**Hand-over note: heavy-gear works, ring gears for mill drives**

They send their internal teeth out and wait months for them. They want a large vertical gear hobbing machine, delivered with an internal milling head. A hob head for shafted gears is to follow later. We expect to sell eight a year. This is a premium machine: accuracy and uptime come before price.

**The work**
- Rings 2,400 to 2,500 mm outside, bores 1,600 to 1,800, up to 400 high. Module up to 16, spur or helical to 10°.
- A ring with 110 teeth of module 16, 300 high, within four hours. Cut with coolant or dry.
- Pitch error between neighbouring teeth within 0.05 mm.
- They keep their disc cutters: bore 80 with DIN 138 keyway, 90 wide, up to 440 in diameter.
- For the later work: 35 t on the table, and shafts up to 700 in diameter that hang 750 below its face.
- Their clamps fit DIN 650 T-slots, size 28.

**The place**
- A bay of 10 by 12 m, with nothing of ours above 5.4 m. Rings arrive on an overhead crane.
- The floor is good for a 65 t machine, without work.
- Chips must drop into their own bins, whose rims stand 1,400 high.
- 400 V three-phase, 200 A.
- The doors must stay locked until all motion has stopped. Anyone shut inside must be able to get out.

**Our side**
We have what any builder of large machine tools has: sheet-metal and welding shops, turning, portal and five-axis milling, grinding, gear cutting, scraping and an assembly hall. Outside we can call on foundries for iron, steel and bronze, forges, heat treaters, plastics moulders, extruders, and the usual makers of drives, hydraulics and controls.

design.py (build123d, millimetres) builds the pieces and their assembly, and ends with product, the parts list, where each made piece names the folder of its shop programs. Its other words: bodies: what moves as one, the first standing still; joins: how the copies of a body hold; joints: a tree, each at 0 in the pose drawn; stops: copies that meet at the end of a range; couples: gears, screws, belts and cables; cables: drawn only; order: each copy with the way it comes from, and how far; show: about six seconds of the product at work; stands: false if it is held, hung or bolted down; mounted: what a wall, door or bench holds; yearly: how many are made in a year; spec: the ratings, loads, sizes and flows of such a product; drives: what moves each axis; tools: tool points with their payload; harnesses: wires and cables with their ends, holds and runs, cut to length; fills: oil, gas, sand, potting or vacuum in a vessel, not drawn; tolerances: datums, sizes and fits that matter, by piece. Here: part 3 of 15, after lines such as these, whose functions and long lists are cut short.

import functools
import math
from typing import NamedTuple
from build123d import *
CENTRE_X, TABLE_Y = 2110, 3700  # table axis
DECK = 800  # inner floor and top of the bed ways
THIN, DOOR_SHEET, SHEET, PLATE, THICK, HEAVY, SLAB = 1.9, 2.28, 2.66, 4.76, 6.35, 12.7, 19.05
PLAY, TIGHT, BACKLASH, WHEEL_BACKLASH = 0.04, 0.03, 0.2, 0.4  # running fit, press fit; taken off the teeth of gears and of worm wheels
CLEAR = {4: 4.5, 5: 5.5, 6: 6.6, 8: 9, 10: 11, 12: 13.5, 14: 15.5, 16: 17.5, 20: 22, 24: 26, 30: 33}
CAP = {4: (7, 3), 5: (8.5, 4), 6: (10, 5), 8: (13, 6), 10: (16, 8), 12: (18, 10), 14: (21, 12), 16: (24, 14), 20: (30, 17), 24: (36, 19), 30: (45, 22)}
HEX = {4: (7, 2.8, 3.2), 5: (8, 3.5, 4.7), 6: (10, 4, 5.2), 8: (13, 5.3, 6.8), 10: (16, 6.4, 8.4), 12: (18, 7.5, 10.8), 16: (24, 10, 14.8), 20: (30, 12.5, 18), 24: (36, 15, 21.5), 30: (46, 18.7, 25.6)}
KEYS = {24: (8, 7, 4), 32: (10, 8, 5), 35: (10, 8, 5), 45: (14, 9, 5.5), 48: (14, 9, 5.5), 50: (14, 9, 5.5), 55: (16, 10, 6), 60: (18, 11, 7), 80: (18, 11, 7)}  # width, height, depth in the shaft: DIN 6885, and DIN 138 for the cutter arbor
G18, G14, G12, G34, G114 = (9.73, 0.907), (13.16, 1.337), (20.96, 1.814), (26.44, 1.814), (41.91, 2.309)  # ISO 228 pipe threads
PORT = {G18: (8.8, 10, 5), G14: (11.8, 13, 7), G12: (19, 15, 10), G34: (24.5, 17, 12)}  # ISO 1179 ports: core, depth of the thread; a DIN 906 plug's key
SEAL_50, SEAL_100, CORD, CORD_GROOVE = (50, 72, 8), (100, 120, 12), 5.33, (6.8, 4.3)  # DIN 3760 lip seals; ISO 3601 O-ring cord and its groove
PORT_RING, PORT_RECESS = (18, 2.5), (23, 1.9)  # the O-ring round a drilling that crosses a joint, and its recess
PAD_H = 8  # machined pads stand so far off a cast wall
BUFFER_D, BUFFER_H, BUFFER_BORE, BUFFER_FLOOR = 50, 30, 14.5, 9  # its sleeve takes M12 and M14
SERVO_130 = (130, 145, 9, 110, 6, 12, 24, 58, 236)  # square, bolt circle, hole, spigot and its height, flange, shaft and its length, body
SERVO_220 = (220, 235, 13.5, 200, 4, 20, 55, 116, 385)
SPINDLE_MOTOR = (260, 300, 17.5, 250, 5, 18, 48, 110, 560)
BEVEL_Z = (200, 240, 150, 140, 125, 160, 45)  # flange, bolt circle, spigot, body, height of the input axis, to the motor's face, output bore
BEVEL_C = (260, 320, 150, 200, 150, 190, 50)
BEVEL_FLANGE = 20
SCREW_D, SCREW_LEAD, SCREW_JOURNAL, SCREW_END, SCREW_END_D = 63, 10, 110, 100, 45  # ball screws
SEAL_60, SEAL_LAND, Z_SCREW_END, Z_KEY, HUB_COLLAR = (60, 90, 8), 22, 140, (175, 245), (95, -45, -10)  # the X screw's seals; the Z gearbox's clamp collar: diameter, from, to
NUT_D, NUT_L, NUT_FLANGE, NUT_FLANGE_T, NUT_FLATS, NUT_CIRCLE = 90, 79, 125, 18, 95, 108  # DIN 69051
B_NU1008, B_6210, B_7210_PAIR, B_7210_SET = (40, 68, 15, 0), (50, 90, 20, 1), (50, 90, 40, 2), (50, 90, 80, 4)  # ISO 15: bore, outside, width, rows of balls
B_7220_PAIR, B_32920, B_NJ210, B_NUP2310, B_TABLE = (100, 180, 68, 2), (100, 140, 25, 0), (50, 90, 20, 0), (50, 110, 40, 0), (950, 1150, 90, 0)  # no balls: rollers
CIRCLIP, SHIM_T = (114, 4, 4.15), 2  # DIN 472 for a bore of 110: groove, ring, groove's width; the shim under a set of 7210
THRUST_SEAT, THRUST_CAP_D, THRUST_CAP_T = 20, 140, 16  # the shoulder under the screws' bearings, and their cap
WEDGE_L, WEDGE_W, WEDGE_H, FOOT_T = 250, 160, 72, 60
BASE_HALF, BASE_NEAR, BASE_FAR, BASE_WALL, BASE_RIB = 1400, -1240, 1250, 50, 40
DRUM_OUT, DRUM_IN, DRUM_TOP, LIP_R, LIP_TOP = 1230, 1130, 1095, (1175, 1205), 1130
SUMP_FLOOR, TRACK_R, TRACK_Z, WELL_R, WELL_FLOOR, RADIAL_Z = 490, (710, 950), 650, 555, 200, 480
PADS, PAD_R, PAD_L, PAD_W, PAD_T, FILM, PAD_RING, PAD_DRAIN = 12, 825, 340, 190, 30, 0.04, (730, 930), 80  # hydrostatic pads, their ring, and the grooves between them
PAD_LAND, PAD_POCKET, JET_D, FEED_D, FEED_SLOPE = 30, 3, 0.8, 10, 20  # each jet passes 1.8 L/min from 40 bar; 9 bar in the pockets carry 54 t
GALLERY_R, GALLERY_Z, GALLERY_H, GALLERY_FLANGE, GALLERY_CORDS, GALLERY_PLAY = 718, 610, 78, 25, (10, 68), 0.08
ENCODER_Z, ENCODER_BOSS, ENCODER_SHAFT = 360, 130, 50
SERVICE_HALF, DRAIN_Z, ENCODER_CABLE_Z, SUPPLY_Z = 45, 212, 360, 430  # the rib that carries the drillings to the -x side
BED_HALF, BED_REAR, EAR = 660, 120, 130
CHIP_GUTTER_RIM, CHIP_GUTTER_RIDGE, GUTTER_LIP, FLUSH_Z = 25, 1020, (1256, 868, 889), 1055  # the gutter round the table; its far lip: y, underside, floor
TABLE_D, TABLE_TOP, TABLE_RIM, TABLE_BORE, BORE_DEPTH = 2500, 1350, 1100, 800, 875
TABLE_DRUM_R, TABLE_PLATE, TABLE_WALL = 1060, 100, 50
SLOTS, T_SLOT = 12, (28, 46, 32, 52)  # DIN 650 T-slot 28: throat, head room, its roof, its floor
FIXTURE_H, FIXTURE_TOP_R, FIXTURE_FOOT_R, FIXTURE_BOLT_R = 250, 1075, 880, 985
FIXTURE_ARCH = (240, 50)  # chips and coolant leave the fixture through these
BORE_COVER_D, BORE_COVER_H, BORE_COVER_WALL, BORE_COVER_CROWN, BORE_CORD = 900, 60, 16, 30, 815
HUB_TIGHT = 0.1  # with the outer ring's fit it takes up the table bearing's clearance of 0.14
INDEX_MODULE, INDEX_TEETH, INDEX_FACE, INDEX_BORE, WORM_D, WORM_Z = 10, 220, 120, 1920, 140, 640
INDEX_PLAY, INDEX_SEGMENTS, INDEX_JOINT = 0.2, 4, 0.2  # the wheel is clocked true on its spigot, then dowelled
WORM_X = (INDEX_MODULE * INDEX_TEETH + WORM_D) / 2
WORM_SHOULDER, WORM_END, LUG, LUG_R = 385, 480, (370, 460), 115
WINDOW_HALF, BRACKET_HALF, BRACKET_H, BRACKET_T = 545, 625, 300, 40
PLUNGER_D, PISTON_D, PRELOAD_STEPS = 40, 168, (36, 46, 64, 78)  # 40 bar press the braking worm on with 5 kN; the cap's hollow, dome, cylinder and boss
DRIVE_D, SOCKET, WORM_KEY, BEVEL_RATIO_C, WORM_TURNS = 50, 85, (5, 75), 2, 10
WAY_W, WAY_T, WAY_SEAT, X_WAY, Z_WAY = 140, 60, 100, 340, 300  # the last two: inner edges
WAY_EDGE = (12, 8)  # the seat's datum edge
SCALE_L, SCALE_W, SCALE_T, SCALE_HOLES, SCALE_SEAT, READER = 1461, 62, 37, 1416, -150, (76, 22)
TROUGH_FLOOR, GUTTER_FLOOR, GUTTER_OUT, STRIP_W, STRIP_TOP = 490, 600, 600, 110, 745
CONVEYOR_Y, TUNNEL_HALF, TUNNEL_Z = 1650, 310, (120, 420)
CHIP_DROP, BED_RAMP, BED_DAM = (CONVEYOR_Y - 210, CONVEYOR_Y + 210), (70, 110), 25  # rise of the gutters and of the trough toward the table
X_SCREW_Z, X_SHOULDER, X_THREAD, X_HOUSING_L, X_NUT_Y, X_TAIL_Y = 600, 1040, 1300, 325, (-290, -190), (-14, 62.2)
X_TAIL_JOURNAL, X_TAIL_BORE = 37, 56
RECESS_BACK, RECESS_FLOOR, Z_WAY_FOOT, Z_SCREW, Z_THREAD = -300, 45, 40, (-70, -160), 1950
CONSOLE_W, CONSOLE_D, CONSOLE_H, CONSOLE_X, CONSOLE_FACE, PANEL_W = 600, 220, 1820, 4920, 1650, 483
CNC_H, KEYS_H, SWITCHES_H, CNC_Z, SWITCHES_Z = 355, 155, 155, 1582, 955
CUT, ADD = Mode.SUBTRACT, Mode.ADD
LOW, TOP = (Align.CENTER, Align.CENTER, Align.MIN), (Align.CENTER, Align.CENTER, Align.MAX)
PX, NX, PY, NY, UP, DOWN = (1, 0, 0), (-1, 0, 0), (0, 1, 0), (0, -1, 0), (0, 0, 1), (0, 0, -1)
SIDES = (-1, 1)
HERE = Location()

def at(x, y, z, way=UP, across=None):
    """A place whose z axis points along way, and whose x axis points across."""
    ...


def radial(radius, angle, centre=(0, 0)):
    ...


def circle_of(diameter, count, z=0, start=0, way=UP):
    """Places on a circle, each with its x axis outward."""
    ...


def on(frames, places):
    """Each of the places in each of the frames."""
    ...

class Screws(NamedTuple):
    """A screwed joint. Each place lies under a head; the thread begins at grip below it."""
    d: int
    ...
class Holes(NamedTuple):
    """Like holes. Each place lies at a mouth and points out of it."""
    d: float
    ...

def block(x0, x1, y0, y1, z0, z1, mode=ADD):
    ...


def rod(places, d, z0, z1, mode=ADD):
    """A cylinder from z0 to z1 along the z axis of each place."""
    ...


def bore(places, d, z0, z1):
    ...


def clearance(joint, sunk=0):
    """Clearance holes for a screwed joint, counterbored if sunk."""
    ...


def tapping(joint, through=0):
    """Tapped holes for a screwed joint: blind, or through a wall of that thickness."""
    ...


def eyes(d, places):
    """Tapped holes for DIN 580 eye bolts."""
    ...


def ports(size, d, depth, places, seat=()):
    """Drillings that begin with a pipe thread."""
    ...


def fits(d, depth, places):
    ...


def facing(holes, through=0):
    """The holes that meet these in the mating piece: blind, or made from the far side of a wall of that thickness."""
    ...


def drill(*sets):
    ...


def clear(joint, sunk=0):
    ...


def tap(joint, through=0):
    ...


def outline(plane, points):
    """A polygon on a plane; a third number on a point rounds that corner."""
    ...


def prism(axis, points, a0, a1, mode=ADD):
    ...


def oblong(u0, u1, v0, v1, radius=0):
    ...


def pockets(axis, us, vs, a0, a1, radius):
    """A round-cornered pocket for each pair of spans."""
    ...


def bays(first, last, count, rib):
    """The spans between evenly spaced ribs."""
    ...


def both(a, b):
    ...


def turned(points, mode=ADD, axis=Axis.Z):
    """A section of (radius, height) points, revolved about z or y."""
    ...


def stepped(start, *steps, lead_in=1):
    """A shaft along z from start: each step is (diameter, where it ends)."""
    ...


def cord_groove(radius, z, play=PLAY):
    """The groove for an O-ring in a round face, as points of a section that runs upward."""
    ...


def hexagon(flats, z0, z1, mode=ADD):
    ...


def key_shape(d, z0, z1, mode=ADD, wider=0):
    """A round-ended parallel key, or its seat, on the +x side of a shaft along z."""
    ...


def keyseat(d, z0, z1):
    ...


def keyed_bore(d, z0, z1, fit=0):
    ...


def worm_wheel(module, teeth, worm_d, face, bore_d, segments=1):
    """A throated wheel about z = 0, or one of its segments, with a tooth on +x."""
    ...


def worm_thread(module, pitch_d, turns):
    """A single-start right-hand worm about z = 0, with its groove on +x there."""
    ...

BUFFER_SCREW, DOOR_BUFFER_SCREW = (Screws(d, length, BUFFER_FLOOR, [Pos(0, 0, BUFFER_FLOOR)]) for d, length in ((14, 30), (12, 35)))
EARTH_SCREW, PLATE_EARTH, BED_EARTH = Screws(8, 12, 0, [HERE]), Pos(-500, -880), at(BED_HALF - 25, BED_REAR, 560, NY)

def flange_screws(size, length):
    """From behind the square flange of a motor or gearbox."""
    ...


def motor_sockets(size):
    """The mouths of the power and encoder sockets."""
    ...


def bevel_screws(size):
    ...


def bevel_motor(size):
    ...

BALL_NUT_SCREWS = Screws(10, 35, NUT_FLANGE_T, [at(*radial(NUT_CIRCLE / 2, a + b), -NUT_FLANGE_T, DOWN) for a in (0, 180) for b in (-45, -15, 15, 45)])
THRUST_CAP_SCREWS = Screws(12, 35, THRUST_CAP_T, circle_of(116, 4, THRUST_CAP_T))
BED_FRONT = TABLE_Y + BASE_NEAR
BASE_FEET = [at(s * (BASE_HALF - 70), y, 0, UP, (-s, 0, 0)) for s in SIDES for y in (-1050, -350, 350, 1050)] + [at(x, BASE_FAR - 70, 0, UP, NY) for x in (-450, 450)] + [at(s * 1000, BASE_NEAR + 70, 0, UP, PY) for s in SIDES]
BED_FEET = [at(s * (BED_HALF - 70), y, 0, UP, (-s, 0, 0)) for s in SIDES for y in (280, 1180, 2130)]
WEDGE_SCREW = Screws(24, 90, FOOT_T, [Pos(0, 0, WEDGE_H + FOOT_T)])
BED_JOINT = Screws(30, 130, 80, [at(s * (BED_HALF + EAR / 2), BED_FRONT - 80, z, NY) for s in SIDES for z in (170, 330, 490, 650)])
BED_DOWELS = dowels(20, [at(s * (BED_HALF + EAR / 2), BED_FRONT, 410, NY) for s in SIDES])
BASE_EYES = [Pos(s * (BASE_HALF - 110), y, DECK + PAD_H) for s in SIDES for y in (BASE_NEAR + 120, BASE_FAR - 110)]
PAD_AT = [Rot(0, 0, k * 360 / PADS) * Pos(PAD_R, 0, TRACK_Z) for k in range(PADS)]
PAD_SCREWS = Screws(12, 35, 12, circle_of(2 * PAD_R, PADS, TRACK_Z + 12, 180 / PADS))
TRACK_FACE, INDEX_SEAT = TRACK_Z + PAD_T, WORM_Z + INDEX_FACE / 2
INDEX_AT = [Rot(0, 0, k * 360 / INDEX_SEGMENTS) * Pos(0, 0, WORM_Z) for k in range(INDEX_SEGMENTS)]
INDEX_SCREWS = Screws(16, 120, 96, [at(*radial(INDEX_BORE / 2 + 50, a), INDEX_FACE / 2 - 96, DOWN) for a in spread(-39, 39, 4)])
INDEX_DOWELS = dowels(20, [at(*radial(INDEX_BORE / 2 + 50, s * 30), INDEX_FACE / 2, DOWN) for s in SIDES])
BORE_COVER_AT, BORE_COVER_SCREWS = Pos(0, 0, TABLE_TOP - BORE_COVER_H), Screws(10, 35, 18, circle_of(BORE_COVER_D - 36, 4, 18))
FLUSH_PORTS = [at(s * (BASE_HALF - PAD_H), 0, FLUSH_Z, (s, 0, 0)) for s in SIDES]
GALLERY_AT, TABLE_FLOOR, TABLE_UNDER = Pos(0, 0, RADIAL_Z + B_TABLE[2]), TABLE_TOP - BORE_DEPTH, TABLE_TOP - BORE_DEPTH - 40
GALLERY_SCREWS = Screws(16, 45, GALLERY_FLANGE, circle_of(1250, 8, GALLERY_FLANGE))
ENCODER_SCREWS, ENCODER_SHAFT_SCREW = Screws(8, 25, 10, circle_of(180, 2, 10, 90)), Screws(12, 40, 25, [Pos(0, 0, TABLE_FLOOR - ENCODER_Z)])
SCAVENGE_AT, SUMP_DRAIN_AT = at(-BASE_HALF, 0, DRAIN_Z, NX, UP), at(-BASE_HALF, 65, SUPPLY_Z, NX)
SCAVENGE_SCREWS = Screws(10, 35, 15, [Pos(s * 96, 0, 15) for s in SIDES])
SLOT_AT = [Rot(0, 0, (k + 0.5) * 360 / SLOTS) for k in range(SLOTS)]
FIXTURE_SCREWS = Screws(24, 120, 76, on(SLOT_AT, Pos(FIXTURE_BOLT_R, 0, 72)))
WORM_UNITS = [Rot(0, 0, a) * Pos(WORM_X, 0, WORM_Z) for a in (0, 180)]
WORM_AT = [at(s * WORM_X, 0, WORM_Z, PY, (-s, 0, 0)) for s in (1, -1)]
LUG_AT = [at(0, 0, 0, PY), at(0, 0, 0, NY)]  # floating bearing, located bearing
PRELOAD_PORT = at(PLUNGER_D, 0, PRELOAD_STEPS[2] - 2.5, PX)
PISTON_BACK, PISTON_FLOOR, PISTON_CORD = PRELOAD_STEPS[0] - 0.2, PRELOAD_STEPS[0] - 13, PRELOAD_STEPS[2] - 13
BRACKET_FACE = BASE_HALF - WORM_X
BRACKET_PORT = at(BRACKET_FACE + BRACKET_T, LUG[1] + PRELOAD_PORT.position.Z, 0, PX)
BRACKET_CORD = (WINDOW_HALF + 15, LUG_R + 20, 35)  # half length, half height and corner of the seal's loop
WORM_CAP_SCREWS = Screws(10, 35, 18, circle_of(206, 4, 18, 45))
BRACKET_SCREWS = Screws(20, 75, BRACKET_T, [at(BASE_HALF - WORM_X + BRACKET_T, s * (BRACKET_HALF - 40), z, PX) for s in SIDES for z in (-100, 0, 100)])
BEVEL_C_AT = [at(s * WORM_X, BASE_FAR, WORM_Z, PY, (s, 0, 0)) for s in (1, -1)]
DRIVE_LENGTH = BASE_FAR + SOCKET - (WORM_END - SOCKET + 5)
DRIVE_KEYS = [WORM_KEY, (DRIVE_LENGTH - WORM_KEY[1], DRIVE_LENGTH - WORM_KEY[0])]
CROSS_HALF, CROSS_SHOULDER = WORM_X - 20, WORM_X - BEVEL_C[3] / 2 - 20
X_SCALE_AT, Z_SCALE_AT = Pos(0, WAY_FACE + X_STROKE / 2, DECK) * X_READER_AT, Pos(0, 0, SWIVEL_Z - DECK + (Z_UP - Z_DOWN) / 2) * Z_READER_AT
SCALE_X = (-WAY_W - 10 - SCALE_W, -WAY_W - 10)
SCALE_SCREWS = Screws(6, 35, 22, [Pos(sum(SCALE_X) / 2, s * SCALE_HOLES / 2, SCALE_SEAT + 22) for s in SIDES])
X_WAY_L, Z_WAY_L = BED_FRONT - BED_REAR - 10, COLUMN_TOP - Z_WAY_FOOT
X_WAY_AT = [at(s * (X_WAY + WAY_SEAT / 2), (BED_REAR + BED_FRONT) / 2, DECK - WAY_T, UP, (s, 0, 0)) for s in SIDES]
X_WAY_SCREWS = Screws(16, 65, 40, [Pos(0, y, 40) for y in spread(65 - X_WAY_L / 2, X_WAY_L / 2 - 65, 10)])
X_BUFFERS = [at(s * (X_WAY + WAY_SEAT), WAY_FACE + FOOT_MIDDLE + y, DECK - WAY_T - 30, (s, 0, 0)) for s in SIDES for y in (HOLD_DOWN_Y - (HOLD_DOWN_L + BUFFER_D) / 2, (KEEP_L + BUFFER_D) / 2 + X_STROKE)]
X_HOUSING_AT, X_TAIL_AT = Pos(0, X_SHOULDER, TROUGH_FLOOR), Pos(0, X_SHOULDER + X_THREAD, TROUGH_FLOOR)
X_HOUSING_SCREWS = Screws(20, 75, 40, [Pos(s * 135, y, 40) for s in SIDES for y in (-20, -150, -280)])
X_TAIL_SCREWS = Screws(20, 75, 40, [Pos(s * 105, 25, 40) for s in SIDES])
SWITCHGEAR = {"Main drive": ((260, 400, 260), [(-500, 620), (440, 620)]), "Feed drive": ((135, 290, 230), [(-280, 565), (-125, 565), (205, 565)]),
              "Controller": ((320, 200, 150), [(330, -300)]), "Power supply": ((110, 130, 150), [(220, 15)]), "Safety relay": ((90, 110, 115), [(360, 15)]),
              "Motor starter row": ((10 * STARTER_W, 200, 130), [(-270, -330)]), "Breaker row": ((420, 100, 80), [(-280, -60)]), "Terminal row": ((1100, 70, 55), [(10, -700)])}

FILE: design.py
CONSOLE_AT = at(CONSOLE_X, CONSOLE_FACE, DECK, PY, NX)
CONSOLE_SCREWS = Screws(8, 12, PLATE, [at(s * 240, PLATE, -CONSOLE_D / 2 + t * 60, PY) for s in SIDES for t in SIDES])
CONSOLE_ENTRY, CONSOLE_RISER, CONSOLE_ENTRY_D = Pos(0, 200, -CONSOLE_D), at(0, 0, -CONSOLE_D - 70, PY), 50  # the cables' way through the back and the platform
CONSOLE_BACK_SCREWS = Screws(5, 8, THIN, [at(s * (CONSOLE_W / 2 - 18), y, -CONSOLE_D - THIN, DOWN) for s in SIDES for y in (350, CONSOLE_H - 350)], coarse=True)
PANELS = {"CNC panel": (CNC_H, CNC_Z), "Machine panel": (KEYS_H, CNC_Z - (CNC_H + KEYS_H) / 2 - 1), "Switch panel": (SWITCHES_H, SWITCHES_Z)}
STOP_AT, MONITOR_AT = Pos(-185, 5, 0), at(-CONSOLE_W / 2, 1400, -60, NX)
MONITOR_SCREWS = Screws(6, 12, SHEET, [at(s * 40, 0, -SHEET, DOWN) for s in SIDES])


def device_screws(name):
    width, height, _ = SWITCHGEAR[name][0]
    return Screws(5, 8, 3, [Pos(s * (width / 2 - 15), s * (height / 2 + 10), 3) for s in SIDES])


def panel_screws(name):
    return Screws(4, 8, 3, [Pos(s * (PANEL_W / 2 - 8), t * (PANELS[name][0] / 2 - 12), 3) for s in SIDES for t in SIDES])


# ---------------------------------------------------------------- Standard parts
@functools.cache
def make_screw(standard, d, length):
    with BuildPart() as screw:
        if standard == "ISO4762":
            rod(HERE, CAP[d][0], 0, d)
            hexagon(CAP[d][1], 0.45 * d, d, CUT)
        else:
            hexagon(HEX[d][0], 0, HEX[d][1])
        turned([(0, 0), (d / 2, 0), (d / 2, 0.6 - length), (d / 2 - 0.6, -length), (0, -length)])
    return screw.part


@functools.cache
def make_nut(d):
    with BuildPart() as nut:
        hexagon(HEX[d][0], 0, HEX[d][2])
        bore(HERE, d, 0, HEX[d][2])
    return nut.part


@functools.cache
def make_key(d, length):
    with BuildPart() as key:
        key_shape(d, 0, length)
    return key.part


@functools.cache
def make_dowel(d):
    with BuildPart() as pin:
        stepped(0, (d, 3 * d))
    return pin.part


@functools.cache
def make_plug(size):
    _, deep, key = PORT[size]
    with BuildPart() as plug:
        rod(HERE, size[0], 3 - deep, 0)
        hexagon(key, -0.45 * deep, 0, CUT)
    return plug.part


@functools.cache
def make_lip_seal(d, outside, width):
    """The air side lies on z = 0."""
    r, room = d / 2, (outside - d) / 2
    case = [(0.93, 0), (1, 0.1), (1, 0.9), (0.93, 1), (0.72, 1), (0.72, 0.28)]
    lip = [(0.3, 0.28), (0.36, 0.95), (0.23, 0.95), (0, 0.72), (0.2, 0.28), (0.22, 0)]
    with BuildPart() as seal:
        turned([(r + a * room, b * width) for a, b in case] + [(r + a * width, b * width) for a, b in lip])
    return seal.part


def o_ring_bore(cylinder):
    return round(cylinder - 2 * CORD_GROOVE[1], 1)


@functools.cache
def make_o_ring(cylinder):
    with BuildPart() as ring:
        Torus((o_ring_bore(cylinder) + CORD) / 2, CORD / 2)
    return ring.part


@functools.cache
def make_face_ring(d, cord):
    with BuildPart() as ring:
        Torus((d + cord) / 2, cord / 2)
    return ring.part


def ring_recesses(mouths):
    return Holes(*PORT_RECESS, on(HERE, mouths))


@functools.cache
def make_buffer():
    with BuildPart() as buffer:
        rod(HERE, BUFFER_D, 0, BUFFER_H)
        bore(HERE, BUFFER_BORE, 0, BUFFER_H)
        bore(HERE, CAP[BUFFER_SCREW.d][0] + 2, BUFFER_FLOOR, BUFFER_H)
    return buffer.part


def rolling_elements(d, outside, width, rows):
    """Mean radius, diameter of a ball or roller, and the height of each row."""
    return (d + outside) / 4, min(0.29 * (outside - d), 0.7 * width / max(rows, 1)), [(k + 0.5) * width / rows for k in range(rows)]


@functools.cache
def make_outer_ring(d, outside, width, rows):
    mean, ball, _ = rolling_elements(d, outside, width, rows)
    with BuildPart() as ring:
        turned([(mean + ball / 2 + 0.02, 0), (outside / 2 - 1, 0), (outside / 2, 1), (outside / 2, width - 1), (outside / 2 - 1, width), (mean + ball / 2 + 0.02, width)])
        for z in (0, width - 1.5):  # shoulders
            turned(oblong(mean + 0.3 * ball, mean + ball / 2 + 1, z, z + 1.5))
    return ring.part


@functools.cache
def make_inner_ring(d, outside, width, rows):
    mean, ball, _ = rolling_elements(d, outside, width, rows)
    with BuildPart() as ring:
        turned([(d / 2 + 1, 0), (mean - 0.3 * ball, 0), (mean - 0.3 * ball, width), (d / 2 + 1, width), (d / 2, width - 1), (d / 2, 1)])
        turned(oblong(mean - ball / 2, mean + ball / 2, 1.52, width - 1.52))  # the caged balls or rollers
    return ring.part


@functools.cache
def make_lock_nut(d, outside, width):
    with BuildPart() as nut:
        turned(oblong(d / 2, outside / 2, 0, width))
        with PolarLocations(outside / 2, 4):
            Box(6, 8, width, align=LOW, mode=CUT)
    return nut.part


def cut_square(side, corner):
    a, b = side / 2, side / 2 - corner
    return [(a, b), (b, a), (-b, a), (-a, b), (-a, -b), (-b, -a), (b, -a), (a, -b)]


@functools.cache
def make_motor_case(size):
    square, circle, hole, spigot, high, flange, shaft, _, body = size
    with BuildPart() as case:
        prism("Z", cut_square(square, 0.06 * square), -flange, 0)
        prism("Z", cut_square(square, square - (circle / 2 - hole) * math.sqrt(2)), 27 - body, -flange)
        block(-45, 45, -45, 45, -body, 27 - body)  # encoder cover
        rod(HERE, spigot, 0, high)
        for socket, d in zip(motor_sockets(size), (46 if square > 200 else 30, 30)):
            rod(socket, d, -9, 0)
        bore(circle_of(circle, 4, 0, 45), hole, -flange, 0)
        bore(HERE, shaft + 0.1, -0.8 * body, high)
    return case.part


@functools.cache
def make_motor_shaft(size):
    with BuildPart() as shaft:
        stepped(-0.75 * size[8], (size[6], size[7]))
        if size == SPINDLE_MOTOR:
            key_shape(size[6], 30, 100)
    return shaft.part


@functools.cache
def make_planetary_case(size, motor):
    square, circle, hole, spigot, high, flange, shaft, _, body = size
    with BuildPart() as case:
        prism("Z", cut_square(square, 0.05 * square), -flange, 0)
        prism("Z", cut_square(motor[0], 0.05 * square), -body, 36 - body)
        rod(HERE, circle - 2 * hole, -body, 0)
        rod(HERE, spigot, 0, high)
        bore(circle_of(circle, 4, 0, 45), hole, -flange, 0)
        bore(HERE, motor[3], -body, 7 - body)
        bore(HERE, 1.7 * motor[6] + 0.1, -body, motor[7] + 4 - body)
        bore(HERE, shaft + 0.1, -body, high)
        tap(flange_screws(motor, 25 if motor == SERVO_130 else 35).on(Pos(0, 0, -body)))
    return case.part


@functools.cache
def make_planetary_output(size, motor):
    with BuildPart() as shaft:
        stepped(motor[7] + 4.5 - size[8], (size[6], size[7]))
        key_shape(size[6], size[4] + 14, size[7] - 3)
    return shaft.part


@functools.cache
def make_planetary_input(size, motor):
    with BuildPart() as hub:
        rod(HERE, 1.7 * motor[6], 8 - size[8], motor[7] + 3.9 - size[8])
        bore(HERE, motor[6], -size[8], motor[7] + 1 - size[8])
    return hub.part


@functools.cache
def make_bevel_case(size, motor):
    flange, _, spigot, body, axis, face, out = size
    with BuildPart() as case:
        prism("Z", cut_square(flange, 8), 0, BEVEL_FLANGE)
        prism("Z", cut_square(body, 14), BEVEL_FLANGE, axis + body / 2)
        rod(HERE, spigot, -5, 0)
        rod(bevel_motor(size), 0.8 * body, 0, face)
        block(face - 32, face, -motor[0] / 2, motor[0] / 2, axis - motor[0] / 2, axis + motor[0] / 2)
        clear(bevel_screws(size))
        bore(bevel_motor(size), motor[3], 0, 7)
        bore(bevel_motor(size), motor[6] + 20.1, 0, face + (body if size == BEVEL_C else 0))
        bore(HERE, out + 25.1, -5, axis - motor[6] / 2)
        bore(HERE, out + 45.1, 19.95, 40.05)
        tap(flange_screws(motor, 40).on(bevel_motor(size)))
    return case.part


@functools.cache
def make_bevel_input(size, motor):
    """A clamping sleeve; the table's boxes have it right through, for the cross shaft."""
    end = size[5] + (size[3] / 2 + 20 if size == BEVEL_C else -1)
    with BuildPart() as sleeve:
        rod(bevel_motor(size), motor[6] + 20, 8, end)
        bore(bevel_motor(size), motor[6], 0, end)
    return sleeve.part


@functools.cache
def make_bevel_output(size, motor):
    """A keyed sleeve. That of the Z gearbox ends in a clamp collar outside the case."""
    collar, low, high = HUB_COLLAR
    with BuildPart() as sleeve:
        rod(HERE, size[6] + 25, high if size == BEVEL_Z else -5, size[4] - motor[6] / 2 - 10.5)
        rod(HERE, size[6] + 45, 20, 40)  # its bearing
        if size == BEVEL_Z:
            rod(HERE, collar, low, high)
            block(-1, 1, 0, collar / 2, low, high - 1, CUT)  # slit
            bore(at(0, 35, (low + high) / 2, PX), 18, 20, collar / 2)  # to the head of its screw
        keyed_bore(size[6], low, size[4])
    return sleeve.part


def make_x_ball_screw():
    """The thread runs down from the shoulder on z = 0, between two ground lands for the seals."""
    with BuildPart() as screw:
        stepped(-X_THREAD - X_TAIL_JOURNAL, (B_6210[0], -X_THREAD), (SEAL_60[0], SEAL_LAND - X_THREAD), (SCREW_D, -SEAL_LAND), (SEAL_60[0], 0), (B_7210_SET[0], SCREW_JOURNAL), (SCREW_END_D, SCREW_JOURNAL + SCREW_END))
    return screw.part


def make_z_ball_screw():
    with BuildPart() as screw:
        stepped(-Z_THREAD, (SCREW_D, 0), (B_7210_SET[0], SCREW_JOURNAL), (SCREW_END_D, SCREW_JOURNAL + Z_SCREW_END))
        keyseat(SCREW_END_D, *Z_KEY)
    return screw.part


@functools.cache
def make_ball_nut():
    with BuildPart() as nut:
        rod(HERE, NUT_FLANGE, -NUT_FLANGE_T, 0)
        Box(NUT_FLANGE, NUT_FLATS, 2 * NUT_FLANGE_T, mode=Mode.INTERSECT)
        rod(HERE, NUT_D - PLAY, 0, NUT_L)
        clear(BALL_NUT_SCREWS)
        bore(HERE, SCREW_D + 0.4, -NUT_FLANGE_T, NUT_L)
    return nut.part


def thrust_seat(place, room, length):
    """The stepped bore for a ball screw's fixed bearings; the place is the screw's shoulder."""
    _, outside, width, _ = B_7210_SET
    mouth = place * Pos(0, 0, length)
    return [fits(room, length - width, mouth), fits(outside, length + SHIM_T, mouth), fits(outside - 10, length + THRUST_SEAT, mouth), tapping(THRUST_CAP_SCREWS.on(place * Pos(0, 0, width)))]


def make_thrust_cap():
    with BuildPart() as cap:
        turned(oblong(B_7210_SET[1] / 2 - 5, THRUST_CAP_D / 2, 0, THRUST_CAP_T))
        clear(THRUST_CAP_SCREWS)
    return cap.part


def make_bearing_shim():
    """Peeled to suit the measured bearings, so that their cap nips the outer rings by 0.03 as it seats."""
    with BuildPart() as shim:
        turned(oblong(B_7210_SET[1] / 2 - 5, B_7210_SET[1] / 2 - 0.2, -SHIM_T, 0))
    return shim.part


# ---------------------------------------------------------------- Table
def make_levelling_wedge():
    with BuildPart() as wedge:
        prism("Z", oblong(-WEDGE_L / 2, WEDGE_L / 2, -WEDGE_W / 2, WEDGE_W / 2, 6), 0, WEDGE_H)
        prism("X", [radial(17.3, 60 * k, (0, WEDGE_H / 2)) for k in range(6)], -WEDGE_L / 2 - 18, -WEDGE_L / 2)
        tap(WEDGE_SCREW)
    return wedge.part


def cast_feet(places):
    """A boss inside the wall over each levelling wedge, with a niche for its screw."""
    with Locations(*on(places, Pos(25, 0, WEDGE_H))):
        Box(190, 220, 270, align=LOW)
    with Locations(*on(places, Pos(-10, 0, WEDGE_H + FOOT_T))):
        Box(160, 150, 170, align=LOW, mode=CUT)


def foot_holes(places):
    return Holes(CLEAR[WEDGE_SCREW.d], FOOT_T, on(places, at(0, 0, WEDGE_H, DOWN)))


BEARING_SEAT, BEARING_TOP = B_TABLE[1] / 2 - TIGHT, RADIAL_Z + B_TABLE[2]  # M7
BASE_SEATS = [(WELL_R, RADIAL_Z), (BEARING_SEAT, RADIAL_Z), (BEARING_SEAT, BEARING_TOP - 3), (BEARING_SEAT + 1, BEARING_TOP), (TRACK_R[0], BEARING_TOP), (TRACK_R[0], TRACK_Z - 5), (TRACK_R[0] + 2, TRACK_Z), (TRACK_R[1], TRACK_Z)]
BASE_LIP = [(LIP_R[0], DECK + 80), (LIP_R[0], LIP_TOP), (LIP_R[1], LIP_TOP), (LIP_R[1], DRUM_TOP), (DRUM_OUT, DRUM_TOP)]
GALLERY_BACK = [radial(s * 12, 90 - FEED_SLOPE, (GALLERY_R, GALLERY_Z)) for s in SIDES]  # square to the feed drillings
GALLERY = [(TRACK_R[0] - 1, GALLERY_Z - 25), *GALLERY_BACK, (TRACK_R[0] - 1, GALLERY_Z + 16)]  # its lower flank leads the O-ring in at 20 degrees


def chip_gutter():
    """The gutter under the table's rim. From a flushed ridge at each side it falls to the bed's trough and to a lip at the far end"""
    rim, (lip, under, floor) = BASE_HALF - PAD_H, GUTTER_LIP
    with BuildPart() as gutter:
        turned(oblong(LIP_R[1], rim - 1, DECK, CHIP_GUTTER_RIDGE + 1))
        prism("X", [(BASE_NEAR, DECK), (0, CHIP_GUTTER_RIDGE), (lip, floor), (lip, LIP_TOP), (BASE_NEAR, LIP_TOP)], -rim, rim, CUT)
        turned(oblong(rim - CHIP_GUTTER_RIM, rim - 1, DECK, LIP_TOP))
        block(-rim, rim, -rim, BASE_NEAR + PAD_H, DECK, LIP_TOP, CUT)
        block(-rim, rim, lip, rim, DECK, LIP_TOP, CUT)
        block(-rim, rim, BASE_FAR - PAD_H, rim, DECK, under, CUT)
    return gutter.part

def table_base_casting():
    skin, near, far = BASE_HALF - PAD_H, BASE_NEAR + PAD_H, BASE_FAR - PAD_H
    trough = lambda r0, r1, z: [(r0, z + 15), (r0 + 15, z), (r1 - 15, z), (r1, z + 15)]
    with BuildPart() as base:
        prism("Z", oblong(-skin, skin, near, far, 30), WEDGE_H + PAD_H, DECK)
        pockets("Z", bays(BASE_WALL - skin, skin - BASE_WALL, 5, BASE_RIB), bays(BASE_NEAR + 80, far - BASE_WALL, 5, BASE_RIB), WEDGE_H, DECK - BASE_WALL, 30)
        rod(HERE, 2 * (DRUM_IN + BASE_WALL), SUMP_FLOOR - BASE_WALL, DECK)  # sump
        rod(HERE, 2 * (WELL_R + 75), WELL_FLOOR - BASE_WALL, SUMP_FLOOR)  # bearing well
        for s in SIDES:  # worm chambers, and the pads of the bevel gearboxes
            block(s * TRACK_R[1], s * BASE_HALF, -BRACKET_HALF, BRACKET_HALF, SUMP_FLOOR - BASE_WALL + 20, DECK)
            block(s * (WORM_X - 140), s * (WORM_X + 140), far, BASE_FAR, WORM_Z - 140, WORM_Z + 140)
        rod(WORM_AT, 150, 0, BASE_FAR)  # shaft tunnels
        block(-BED_HALF - EAR, BED_HALF + EAR, BASE_NEAR, near, WEDGE_H + PAD_H, DECK)  # pad of the bed
        block(-BASE_HALF, -WELL_R, -SERVICE_HALF, SERVICE_HALF, WEDGE_H + PAD_H, SUMP_FLOOR)
        block(-BASE_HALF, -TRACK_R[1], -100, 100, SUPPLY_Z - 40, SUMP_FLOOR)
        rod(BASE_EYES, 140, -130, 0)
        turned([(DRUM_IN, DECK), *BASE_LIP, (DRUM_OUT, DECK)])
        add(chip_gutter())
        turned([(0, ENCODER_Z), (ENCODER_BOSS, ENCODER_Z), *trough(ENCODER_BOSS, WELL_R, WELL_FLOOR), *BASE_SEATS, *trough(TRACK_R[1], DRUM_IN, SUMP_FLOOR), (DRUM_IN, DECK), (0, DECK)], CUT)
        bore(HERE, 2 * (ENCODER_BOSS - BASE_WALL), WEDGE_H, ENCODER_Z - BASE_WALL)
        for s in SIDES:
            pockets("X", [(-WINDOW_HALF, WINDOW_HALF)], [(WORM_Z - LUG_R - 5, WORM_Z + LUG_R + 5)], s * 980, s * BASE_HALF, 20)
        bore(WORM_AT, DRIVE_D + 14, 0, BASE_FAR)
        cast_feet(BASE_FEET)
    return base.part


def table_base_holes():
    """Oil enters under one pad, runs round the gallery and rises to each pad. It fills the worms' sump up to the track, and spills through the bearing into the well."""
    first, feed = PADS // 2, (PAD_R - GALLERY_R) / math.cos(math.radians(FEED_SLOPE))
    crossing, (inward, rise) = GALLERY_Z - feed * math.sin(math.radians(FEED_SLOPE)), radial(1, 180 - FEED_SLOPE)
    side, sump, bed = lambda z: [at(-BASE_HALF, 0, z, NX)], (TRACK_R[1] + DRUM_IN) / 2, Pos(0, -TABLE_Y, 0)
    joints = (BED_JOINT.on(bed), PAD_SCREWS, BRACKET_SCREWS.on(WORM_UNITS), bevel_screws(BEVEL_C).on(BEVEL_C_AT), GALLERY_SCREWS.on(GALLERY_AT),
              ENCODER_SCREWS.on(Pos(0, 0, ENCODER_Z)), SCAVENGE_SCREWS.on(SCAVENGE_AT))
    return [fits(BEVEL_C[2], 6, BEVEL_C_AT), fits(SEAL_50[1], 7 + SEAL_50[2], BEVEL_C_AT), foot_holes(BASE_FEET), BED_DOWELS.on(bed), eyes(42, BASE_EYES), *map(tapping, joints),
            Holes(FEED_D, round(TRACK_Z - crossing) + FEED_D, PAD_AT[:first] + PAD_AT[first + 1:]), Holes(FEED_D, TRACK_Z - SUPPLY_Z + 15, [PAD_AT[first]]),
            Holes(FEED_D, round(feed) + FEED_D, on(PAD_AT, at(GALLERY_R - PAD_R, 0, GALLERY_Z - TRACK_Z, (inward, 0, rise)))),
            ports(G12, 12, BASE_HALF - PAD_R + FEED_D, side(SUPPLY_Z)), Holes(24, BASE_HALF - WELL_R + 30, side(DRAIN_Z)), ports(G34, 22, BASE_HALF - WELL_R + 5, side(ENCODER_CABLE_Z)),
            ports(G14, 6, CHIP_GUTTER_RIM + 1, FLUSH_PORTS), ports(G12, 16, BASE_HALF - sump + 20, [SUMP_DRAIN_AT]), Holes(20, SUMP_FLOOR - SUPPLY_Z + 16, [Pos(-sump, SUMP_DRAIN_AT.position.Y, SUMP_FLOOR)])]


def make_table_base():
    with BuildPart() as base:
        add(table_base_casting())
        turned(GALLERY, CUT)
        drill(*table_base_holes())
    return base.part


def gallery_ring_holes():
    return [clearance(GALLERY_SCREWS, GALLERY_H - GALLERY_FLANGE), eyes(12, circle_of(WELL_R + TRACK_R[0], 4, GALLERY_H, 22.5))]  # to lift and to draw it out


def make_gallery_ring():
    """Closes the oil gallery, and holds the table bearing's outer ring down. Its full section gives 0.05 under 40 bar."""
    rim = TRACK_R[0] - GALLERY_PLAY
    with BuildPart() as ring:
        turned([(WELL_R + 2, 0), (rim - 1, 0), (rim, 3), *[p for z in GALLERY_CORDS for p in cord_groove(TRACK_R[0], z, GALLERY_PLAY)], (rim, GALLERY_H), (WELL_R + 2, GALLERY_H)])
        drill(*gallery_ring_holes())
    return ring.part


def make_angle_encoder_case():
    with BuildPart() as case:
        stepped(0, (200, ENCODER_SCREWS.grip), (140, 60))
        rod(at(-65, 0, 35, NX), 20, 0, 20)  # socket
        bore(HERE, ENCODER_SHAFT + 0.1, 8, 60)
        clear(ENCODER_SCREWS)
    return case.part


def make_angle_encoder_shaft():
    with BuildPart() as shaft:
        stepped(10, (ENCODER_SHAFT - PLAY, TABLE_FLOOR - ENCODER_Z - ENCODER_SHAFT_SCREW.grip))
        tap(ENCODER_SHAFT_SCREW)
    return shaft.part


def make_scavenge_pump():
    with BuildPart() as pump:
        prism("Z", oblong(-110, 110, -35, 35, 10), 0, SCAVENGE_SCREWS.grip)
        block(-40, 40, -35, 35, 0, 85)
        rod(HERE, 135, 85, 160)
        finned_motor(Pos(0, 0, 160), 140, 230)
        bore([HERE, at(0, -35, 50, PY)], 24, 0, 20)  # inlet, outlet
        clear(SCAVENGE_SCREWS)
    return pump.part


def hydrostatic_ring_holes():
    feeds = on(PAD_AT, Rot(180, 0, 0))
    return [clearance(PAD_SCREWS, PAD_T - PAD_POCKET - PAD_SCREWS.grip), ring_recesses(feeds), Holes(FEED_D, PAD_T - PAD_POCKET - 5, feeds), Holes(JET_D, 5, on(PAD_AT, Pos(0, 0, PAD_T - PAD_POCKET)))]


def pad_hollows():
    """Each pad's pocket, and the groove that drains it."""
    pocket = oblong(PAD_LAND - PAD_W / 2, PAD_W / 2 - PAD_LAND, PAD_LAND - PAD_L / 2, PAD_L / 2 - PAD_LAND, 12)
    groove = oblong(PAD_RING[0] - 30, PAD_RING[1] + 30, -PAD_DRAIN / 2, PAD_DRAIN / 2, 12)
    shapes = [(place, pocket) for place in PAD_AT] + [(Rot(0, 0, (k + 0.5) * 360 / PADS), groove) for k in range(PADS)]
    return [[(*tuple((place * Pos(x, y)).position)[:2], r) for x, y, r in points] for place, points in shapes]


def make_hydrostatic_ring():
    with BuildPart() as ring:
        turned(oblong(*PAD_RING, TRACK_Z, TRACK_FACE - FILM))
        for hollow in pad_hollows():
            prism("Z", hollow, TRACK_FACE - PAD_POCKET, TRACK_FACE, CUT)
        drill(*hydrostatic_ring_holes())
    return ring.part


def t_section(size, top):
    throat, room, roof, floor = size
    half = [(throat / 2, top), (throat / 2, top - roof), (room / 2, top - roof), (room / 2, top - floor)]
    return half + [(-u, v) for u, v in half[::-1]]


def t_slots(places, top, r0, r1):
    section = outline(Plane.YZ.offset(r0), t_section(T_SLOT, top))
    with Locations(*places):
        add(Solid.extrude(section.face(), (r1 - r0, 0, 0)), mode=CUT)


def table_section():
    rim, hub = TABLE_D / 2, (B_TABLE[0] + HUB_TIGHT) / 2  # the bearing's inner ring is shrunk on
    return [(0, TABLE_FLOOR), (TABLE_BORE / 2, TABLE_FLOOR, 20), (TABLE_BORE / 2, TABLE_TOP - BORE_COVER_H - 2), (TABLE_BORE / 2 + 2, TABLE_TOP - BORE_COVER_H),
            (BORE_COVER_D / 2, TABLE_TOP - BORE_COVER_H), (BORE_COVER_D / 2, TABLE_TOP - 2), (BORE_COVER_D / 2 + 2, TABLE_TOP), (rim - 4, TABLE_TOP), (rim, TABLE_TOP - 4), (rim, TABLE_RIM),
            (LIP_R[1] + 8, TABLE_RIM), (LIP_R[1] + 8, LIP_TOP + 10), (LIP_R[0] - 8, LIP_TOP + 10), (LIP_R[0] - 8, TABLE_RIM),  # labyrinth
            (TABLE_DRUM_R, TABLE_RIM, 30), (TABLE_DRUM_R, INDEX_SEAT), (INDEX_BORE / 2 - INDEX_PLAY, INDEX_SEAT), (INDEX_BORE / 2 - INDEX_PLAY, TRACK_FACE + 2), (INDEX_BORE / 2 - 2, TRACK_FACE),
            (hub + 25, TRACK_FACE, 15), (hub + 25, BEARING_TOP), (hub, BEARING_TOP), (hub, RADIAL_Z - 10), (hub - 15, TABLE_UNDER), (0, TABLE_UNDER)]


def table_rooms():
    """Cored rooms between the ribs, which run under the slots"""
    near, far, slope = TABLE_BORE / 2 + 60, TABLE_DRUM_R - TABLE_WALL - 20, math.tan(math.pi / SLOTS)
    room = outline(Plane.XY.offset(TRACK_FACE + 70), [(near, 20 - near * slope, 25), (far, 20 - far * slope, 25), (far, far * slope - 20, 25), (near, near * slope - 20, 25)])
    with PolarLocations(0, SLOTS):
        add(Solid.extrude(room.face(), (0, 0, TABLE_TOP - TABLE_PLATE - TRACK_FACE - 70)), mode=CUT)
    bore(circle_of(1220, SLOTS), 150, BEARING_TOP, TRACK_FACE + 70)  # core holes


def table_holes():
    screw = ENCODER_SHAFT_SCREW.on(Pos(0, 0, ENCODER_Z))
    return [tapping(INDEX_SCREWS.on(INDEX_AT)), INDEX_DOWELS.on(INDEX_AT), fits(ENCODER_SHAFT, TABLE_FLOOR - screw.grip - TABLE_UNDER, at(0, 0, TABLE_UNDER, DOWN)), clearance(screw),
            tapping(BORE_COVER_SCREWS.on(BORE_COVER_AT))]


def make_table():
    with BuildPart() as table:
        turned(table_section())
        table_rooms()
        t_slots(SLOT_AT, TABLE_TOP, TABLE_BORE / 2 - 10, TABLE_D / 2)
        drill(*table_holes())
    return table.part


def bore_cover_section():
    rim, inner, top = BORE_COVER_D / 2 - 0.5, TABLE_BORE / 2 - 5, BORE_COVER_H + BORE_COVER_CROWN
    return [(inner, 0), (rim, 0), (rim, BORE_COVER_H), (inner, BORE_COVER_H), (30, top), (0, top), (0, top - 50), (30, top - 50), (30, top - BORE_COVER_WALL), (inner, BORE_COVER_H - BORE_COVER_WALL)]


def bore_cover_groove():
    (wide, deep), middle = CORD_GROOVE, (BORE_CORD + CORD) / 2
    return oblong(middle - wide / 2, middle + wide / 2, -1, deep)


def bore_cover_holes():
    return [clearance(BORE_COVER_SCREWS, BORE_COVER_H - BORE_COVER_SCREWS.grip), eyes(16, [Pos(0, 0, BORE_COVER_H + BORE_COVER_CROWN)])]


def make_bore_cover():
    """Shuts the table's bore unless a shaft hangs in it, and sheds chips and coolant outward."""
    with BuildPart() as cover:
        turned(bore_cover_section())
        turned(bore_cover_groove(), CUT)
        drill(*bore_cover_holes())
    return cover.part


def index_wheel_holes():
    return [clearance(INDEX_SCREWS, INDEX_FACE - INDEX_SCREWS.grip), facing(INDEX_DOWELS, INDEX_FACE)]


def make_index_wheel():
    with BuildPart() as wheel:  # the throated rim is milled in segments
        worm_wheel(INDEX_MODULE, INDEX_TEETH, WORM_D, INDEX_FACE, INDEX_BORE, INDEX_SEGMENTS)
        with PolarLocations(INDEX_MODULE * INDEX_TEETH / 2, INDEX_SEGMENTS, 180 / INDEX_SEGMENTS):
            Box(INDEX_BORE / 2, INDEX_JOINT, 2 * INDEX_FACE, mode=CUT)
        drill(*index_wheel_holes())
    return wheel.part


def fixture_section():
    rim = TABLE_D / 2
    return [(FIXTURE_FOOT_R, 0), (rim, 0), (rim, FIXTURE_H - 4), (rim - 4, FIXTURE_H), (FIXTURE_TOP_R, FIXTURE_H), (FIXTURE_TOP_R - 25, FIXTURE_H - 75), (FIXTURE_FOOT_R, 30)]


def fixture_arches():
    """The outline of each arch in the fixture's foot, between the bolts."""
    arch = oblong(FIXTURE_FOOT_R - 60, TABLE_D / 2 + 40, -FIXTURE_ARCH[0] / 2, FIXTURE_ARCH[0] / 2)
    return [[tuple((Rot(0, 0, k * 360 / SLOTS) * Pos(x, y)).position)[:2] for x, y, _ in arch] for k in range(SLOTS)]


def make_fixture_ring():
    with BuildPart() as ring:
        turned(fixture_section())
        t_slots([Rot(0, 0, k * 360 / SLOTS) for k in range(SLOTS)], FIXTURE_H, FIXTURE_FOOT_R, TABLE_D / 2)
        for arch in fixture_arches():
            prism("Z", arch, 0, FIXTURE_ARCH[1], CUT)
        clear(FIXTURE_SCREWS, FIXTURE_H)
    return ring.part


def make_t_nut():
    with BuildPart() as nut:  # DIN 508, slot 28
        block(-22, 22, -22, 22, -T_SLOT[2] - 18, -T_SLOT[2])
        block(-22, 22, -13.8, 13.8, -T_SLOT[2], 18 - T_SLOT[2])
        bore(HERE, FIXTURE_SCREWS.d, -T_SLOT[3], 0)
    return nut.part


def worm_keyway():
    """A keyway that is milled from the socket's mouth has a round roof."""
    width, height, depth = KEYS[DRIVE_D]
    half, roof = (width + PLAY) / 2, DRIVE_D / 2 + height - depth + width / 2 + 0.5
    return [(0, -half), (roof, -half, width / 2), (roof, half, width / 2), (0, half)]


def worm_core():
    journal, neck = B_7220_PAIR[0], WORM_D - 2.8 * INDEX_MODULE
    stepped(-WORM_END, (journal, -WORM_SHOULDER), (neck, WORM_SHOULDER), (journal, WORM_END))


def make_table_worm():
    with BuildPart() as worm:
        worm_thread(INDEX_MODULE, WORM_D, WORM_TURNS)
        worm_core()
        bore(HERE, DRIVE_D + PLAY, WORM_END - SOCKET, WORM_END)
        prism("Z", worm_keyway(), WORM_END - SOCKET, WORM_END, CUT)
    return worm.part


def bracket_loop(out=0):
    long, high, corner = (v + out for v in BRACKET_CORD)
    return oblong(-long, long, -high, high, corner)


def worm_bracket_casting():
    with BuildPart() as bracket:
        prism("X", oblong(-BRACKET_HALF, BRACKET_HALF, -BRACKET_H / 2, BRACKET_H / 2, 25), BRACKET_FACE, BRACKET_FACE + BRACKET_T)
        block(BRACKET_FACE - 110, BRACKET_FACE, -LUG[1], LUG[1], -20, 20)  # rib
        block(BRACKET_FACE - PAD_H, BRACKET_FACE, -LUG[1], LUG[1], -LUG_R, LUG_R)
        for y0, y1 in both(*LUG):
            block(0, BRACKET_FACE, y0, y1, -LUG_R, LUG_R)
        rod(LUG_AT, 2 * LUG_R, *LUG)
    return bracket.part


def worm_bracket_holes():
    floating, located = mouths = on(LUG_AT, Pos(0, 0, LUG[1]))
    return [fits(B_7220_PAIR[1], LUG[1] - LUG[0], floating), fits(B_7220_PAIR[1], LUG[1] - WORM_SHOULDER, located), fits(B_7220_PAIR[1] - 14, LUG[1] - LUG[0], located),
            tapping(WORM_CAP_SCREWS.on(mouths)), clearance(BRACKET_SCREWS), ports(G12, PORT[G12][0], BRACKET_T, [BRACKET_PORT]), eyes(16, [Pos(160, s * sum(LUG) / 2, LUG_R) for s in SIDES])]


def make_worm_bracket():
    wide, deep = CORD_GROOVE
    with BuildPart() as bracket:
        add(worm_bracket_casting())
        for out, mode in ((wide / 2, CUT), (-wide / 2, ADD)):  # the seal's groove
            prism("X", bracket_loop(out), BRACKET_FACE, BRACKET_FACE + deep, mode)
        drill(*worm_bracket_holes())
    return bracket.part


def make_bracket_seal():
    x = BRACKET_FACE + CORD_GROOVE[1] - CORD / 2
    path = outline(Plane.YZ.offset(x), bracket_loop()).face().outer_wire()
    with BuildPart() as seal:
        with BuildSketch(Plane(path @ 0, z_dir=path % 0)):
            Circle(CORD / 2)
        sweep(path=path)
    return seal.part


def make_sight_glass():
    with BuildPart() as glass:
        rod(HERE, G12[0], -10, 0)
        hexagon(27, 0, 8)
        bore(HERE, 16, 6, 8)
    return glass.part


RING_FACE, RING_LAND = WORM_SHOULDER + B_7220_PAIR[2] - LUG[1], (B_7220_PAIR[1] / 2 - 9, B_7220_PAIR[1] / 2 - PLAY)  # where a cap meets the outer ring


def make_worm_cap():
    (hollow, spigot), flange = RING_LAND, WORM_CAP_SCREWS.grip
    with BuildPart() as cap:
        turned([(hollow, RING_FACE), (spigot - 1, RING_FACE), (spigot, RING_FACE + 1), (spigot, 0), (LUG_R - 3, 0), (LUG_R - 3, flange), (92, flange), (92, 32), (90, 34), (0, 34), (0, 24), (hollow, 24)])
        clear(WORM_CAP_SCREWS)
    return cap.part


def preload_cap_holes():
    return [clearance(WORM_CAP_SCREWS), ports(G18, 4, PLUNGER_D / 2 + 1, [PRELOAD_PORT], seat=(16, 3))]


def make_preload_cap():
    (hollow, dome, cylinder, boss), flange, bore_r = PRELOAD_STEPS, WORM_CAP_SCREWS.grip, PLUNGER_D / 2
    with BuildPart() as cap:
        turned([(PISTON_D / 2 + 1, -3), (RING_LAND[1], -3), (RING_LAND[1], 0), (LUG_R - 3, 0), (LUG_R - 3, flange), (93, flange), (93, dome - 2), (91, dome), (PLUNGER_D + 2, dome), (PLUNGER_D + 2, boss - 2),
                (PLUNGER_D, boss), (0, boss), (0, cylinder), (bore_r, cylinder), (bore_r, hollow + 3), (bore_r + 1.2, hollow), (PISTON_D / 2 + 1, hollow)])
        drill(*preload_cap_holes())
    return cap.part


def make_preload_piston():
    """A cup that reaches over the lock nut to the floating bearing's outer ring."""
    back, tip, plunger, hollow = PISTON_BACK, PRELOAD_STEPS[2] - 5, PLUNGER_D / 2 - PLAY, PISTON_D / 2 - 7
    with BuildPart() as piston:
        turned([(hollow, RING_FACE), (PISTON_D / 2, RING_FACE), (PISTON_D / 2, back - 1), (PISTON_D / 2 - 1, back), (plunger, back), *cord_groove(PLUNGER_D / 2, PISTON_CORD), (plunger, tip - 1),
                (plunger - 1, tip), (0, tip), (0, PISTON_FLOOR), (hollow, PISTON_FLOOR)])
    return piston.part


def make_worm_drive_shaft():
    with BuildPart() as shaft:
        stepped(0, (DRIVE_D, DRIVE_LENGTH))
        for span in DRIVE_KEYS:
            keyseat(DRIVE_D, *span)
    return shaft.part


def make_cross_shaft():
    with BuildPart() as shaft:
        stepped(-CROSS_HALF, (SERVO_220[6], -CROSS_SHOULDER), (63.5, CROSS_SHOULDER), (SERVO_220[6], CROSS_HALF))
    return shaft.part


# ---------------------------------------------------------------- Bed, column, slide
def way_seat(inner, face):
    """A way's seat and the datum edge that the way is pushed against, as points of a section that runs inward."""
    wide, high = WAY_EDGE
    return [(inner + WAY_SEAT, face), (inner + wide, face), (inner + wide, face + high - 1), (inner, face + high - 1)]


def scale_ledge(place, back):
    with Locations(place):
        block(SCALE_X[0] - 4, -WAY_W, -SCALE_L / 2 - 5, SCALE_L / 2 + 5, back, SCALE_SEAT)


X_PADS = [(X_HOUSING_AT, 180, -X_HOUSING_L - 10, THRUST_SEAT + 10), (X_TAIL_AT, 145, -15, 65)]  # in the trough: place, half width, ends


def bed_casting():
    tunnel, floor = (CONVEYOR_Y - TUNNEL_HALF, CONVEYOR_Y + TUNNEL_HALF), TROUGH_FLOOR - PAD_H
    half = [(BED_HALF, WEDGE_H + PAD_H), (BED_HALF, DECK - 5, 10), (GUTTER_OUT, DECK - 5, 10), (GUTTER_OUT, GUTTER_FLOOR, 20), (X_WAY + WAY_SEAT, GUTTER_FLOOR, 20), *way_seat(X_WAY, DECK - WAY_T), (X_WAY, floor, 30)]
    with BuildPart() as bed:
        prism("Y", half + [(-p[0], *p[1:]) for p in half[::-1]], BED_REAR, BED_FRONT)
        for x0, x1 in both(BED_HALF, BED_HALF + EAR):  # flange to the table base
            block(x0, x1, BED_FRONT - BED_JOINT.grip, BED_FRONT, WEDGE_H + PAD_H, DECK - 80)
        rooms = bays(BED_REAR + BASE_WALL, tunnel[0] - BASE_WALL, 3, BASE_RIB) + [(tunnel[1] + BASE_WALL, BED_FRONT - BED_JOINT.grip)]
        pockets("Z", both(20, X_WAY + 20), rooms, WEDGE_H, floor - BASE_WALL, 30)
        pockets("Z", both(X_WAY + 80, BED_HALF - BASE_WALL), rooms, WEDGE_H, GUTTER_FLOOR - BASE_WALL, 30)
        pockets("X", [tunnel], [TUNNEL_Z], -BED_HALF, BED_HALF, 20)  # for the conveyor
        for (inner, outer), low, rise in zip(((X_WAY + WAY_SEAT, GUTTER_OUT), (X_WAY - 140, X_WAY)), (GUTTER_FLOOR, floor), BED_RAMP):  # falls toward the chip drops
            for x0, x1 in both(inner, outer):
                prism("X", [(CHIP_DROP[1], low), (BED_FRONT, low), (BED_FRONT, low + rise)], x0, x1)
        for (x0, x1), low in zip([(-X_WAY, X_WAY), *both(X_WAY + WAY_SEAT, GUTTER_OUT)], (floor, GUTTER_FLOOR, GUTTER_FLOOR)):  # dams behind them
            block(x0, x1, CHIP_DROP[0] - BASE_RIB, CHIP_DROP[0], low, low + BED_DAM)
        pockets("Z", both(40, X_WAY - 40), [CHIP_DROP], TUNNEL_Z[1], TROUGH_FLOOR, 30)
        pockets("Z", both(X_WAY + WAY_SEAT + 22, GUTTER_OUT - 22), [CHIP_DROP], TUNNEL_Z[1], GUTTER_FLOOR, 30)
        bore([at(0, y, 330, PX) for y in (505, 2310)], 90, -BED_HALF, BED_HALF)  # for lifting bars
        for place, wide, y0, y1 in X_PADS:
            with Locations(place):
                block(-wide, wide, y0, y1, -PAD_H, 0)
        scale_ledge(X_SCALE_AT, SCALE_SEAT - BASE_RIB)
        for place, d in zip(X_BUFFERS, 2 * (50, 70)):  # to reach the buffers' screws
            bore(place, d, GUTTER_OUT - X_WAY - WAY_SEAT, BED_HALF - X_WAY - WAY_SEAT)
        cast_feet(BED_FEET)
    return bed.part


def bed_holes():
    joints = (X_WAY_SCREWS.on(X_WAY_AT), X_HOUSING_SCREWS.on(X_HOUSING_AT), X_TAIL_SCREWS.on(X_TAIL_AT), BUFFER_SCREW.on(X_BUFFERS), SCALE_SCREWS.on(X_SCALE_AT), EARTH_SCREW.on(BED_EARTH))
    return [foot_holes(BED_FEET), clearance(BED_JOINT), facing(BED_DOWELS, BED_JOINT.grip), *map(tapping, joints)]


def make_bed():
    with BuildPart() as bed:
        add(bed_casting())
        drill(*bed_holes())
    return bed.part


def way_section():
    a, b, (wide, high) = -WAY_SEAT / 2, WAY_W - WAY_SEAT / 2, WAY_EDGE
    return [(a, high), (a + wide, high), (a + wide, 0), (b, 0), (b, WAY_T - 2), (b - 2, WAY_T), (a + 2, WAY_T), (a, WAY_T - 2)]


def make_bed_way():
    with BuildPart() as way:
        prism("Y", way_section(), -X_WAY_L / 2, X_WAY_L / 2)
        clear(X_WAY_SCREWS, WAY_T)
    return way.part
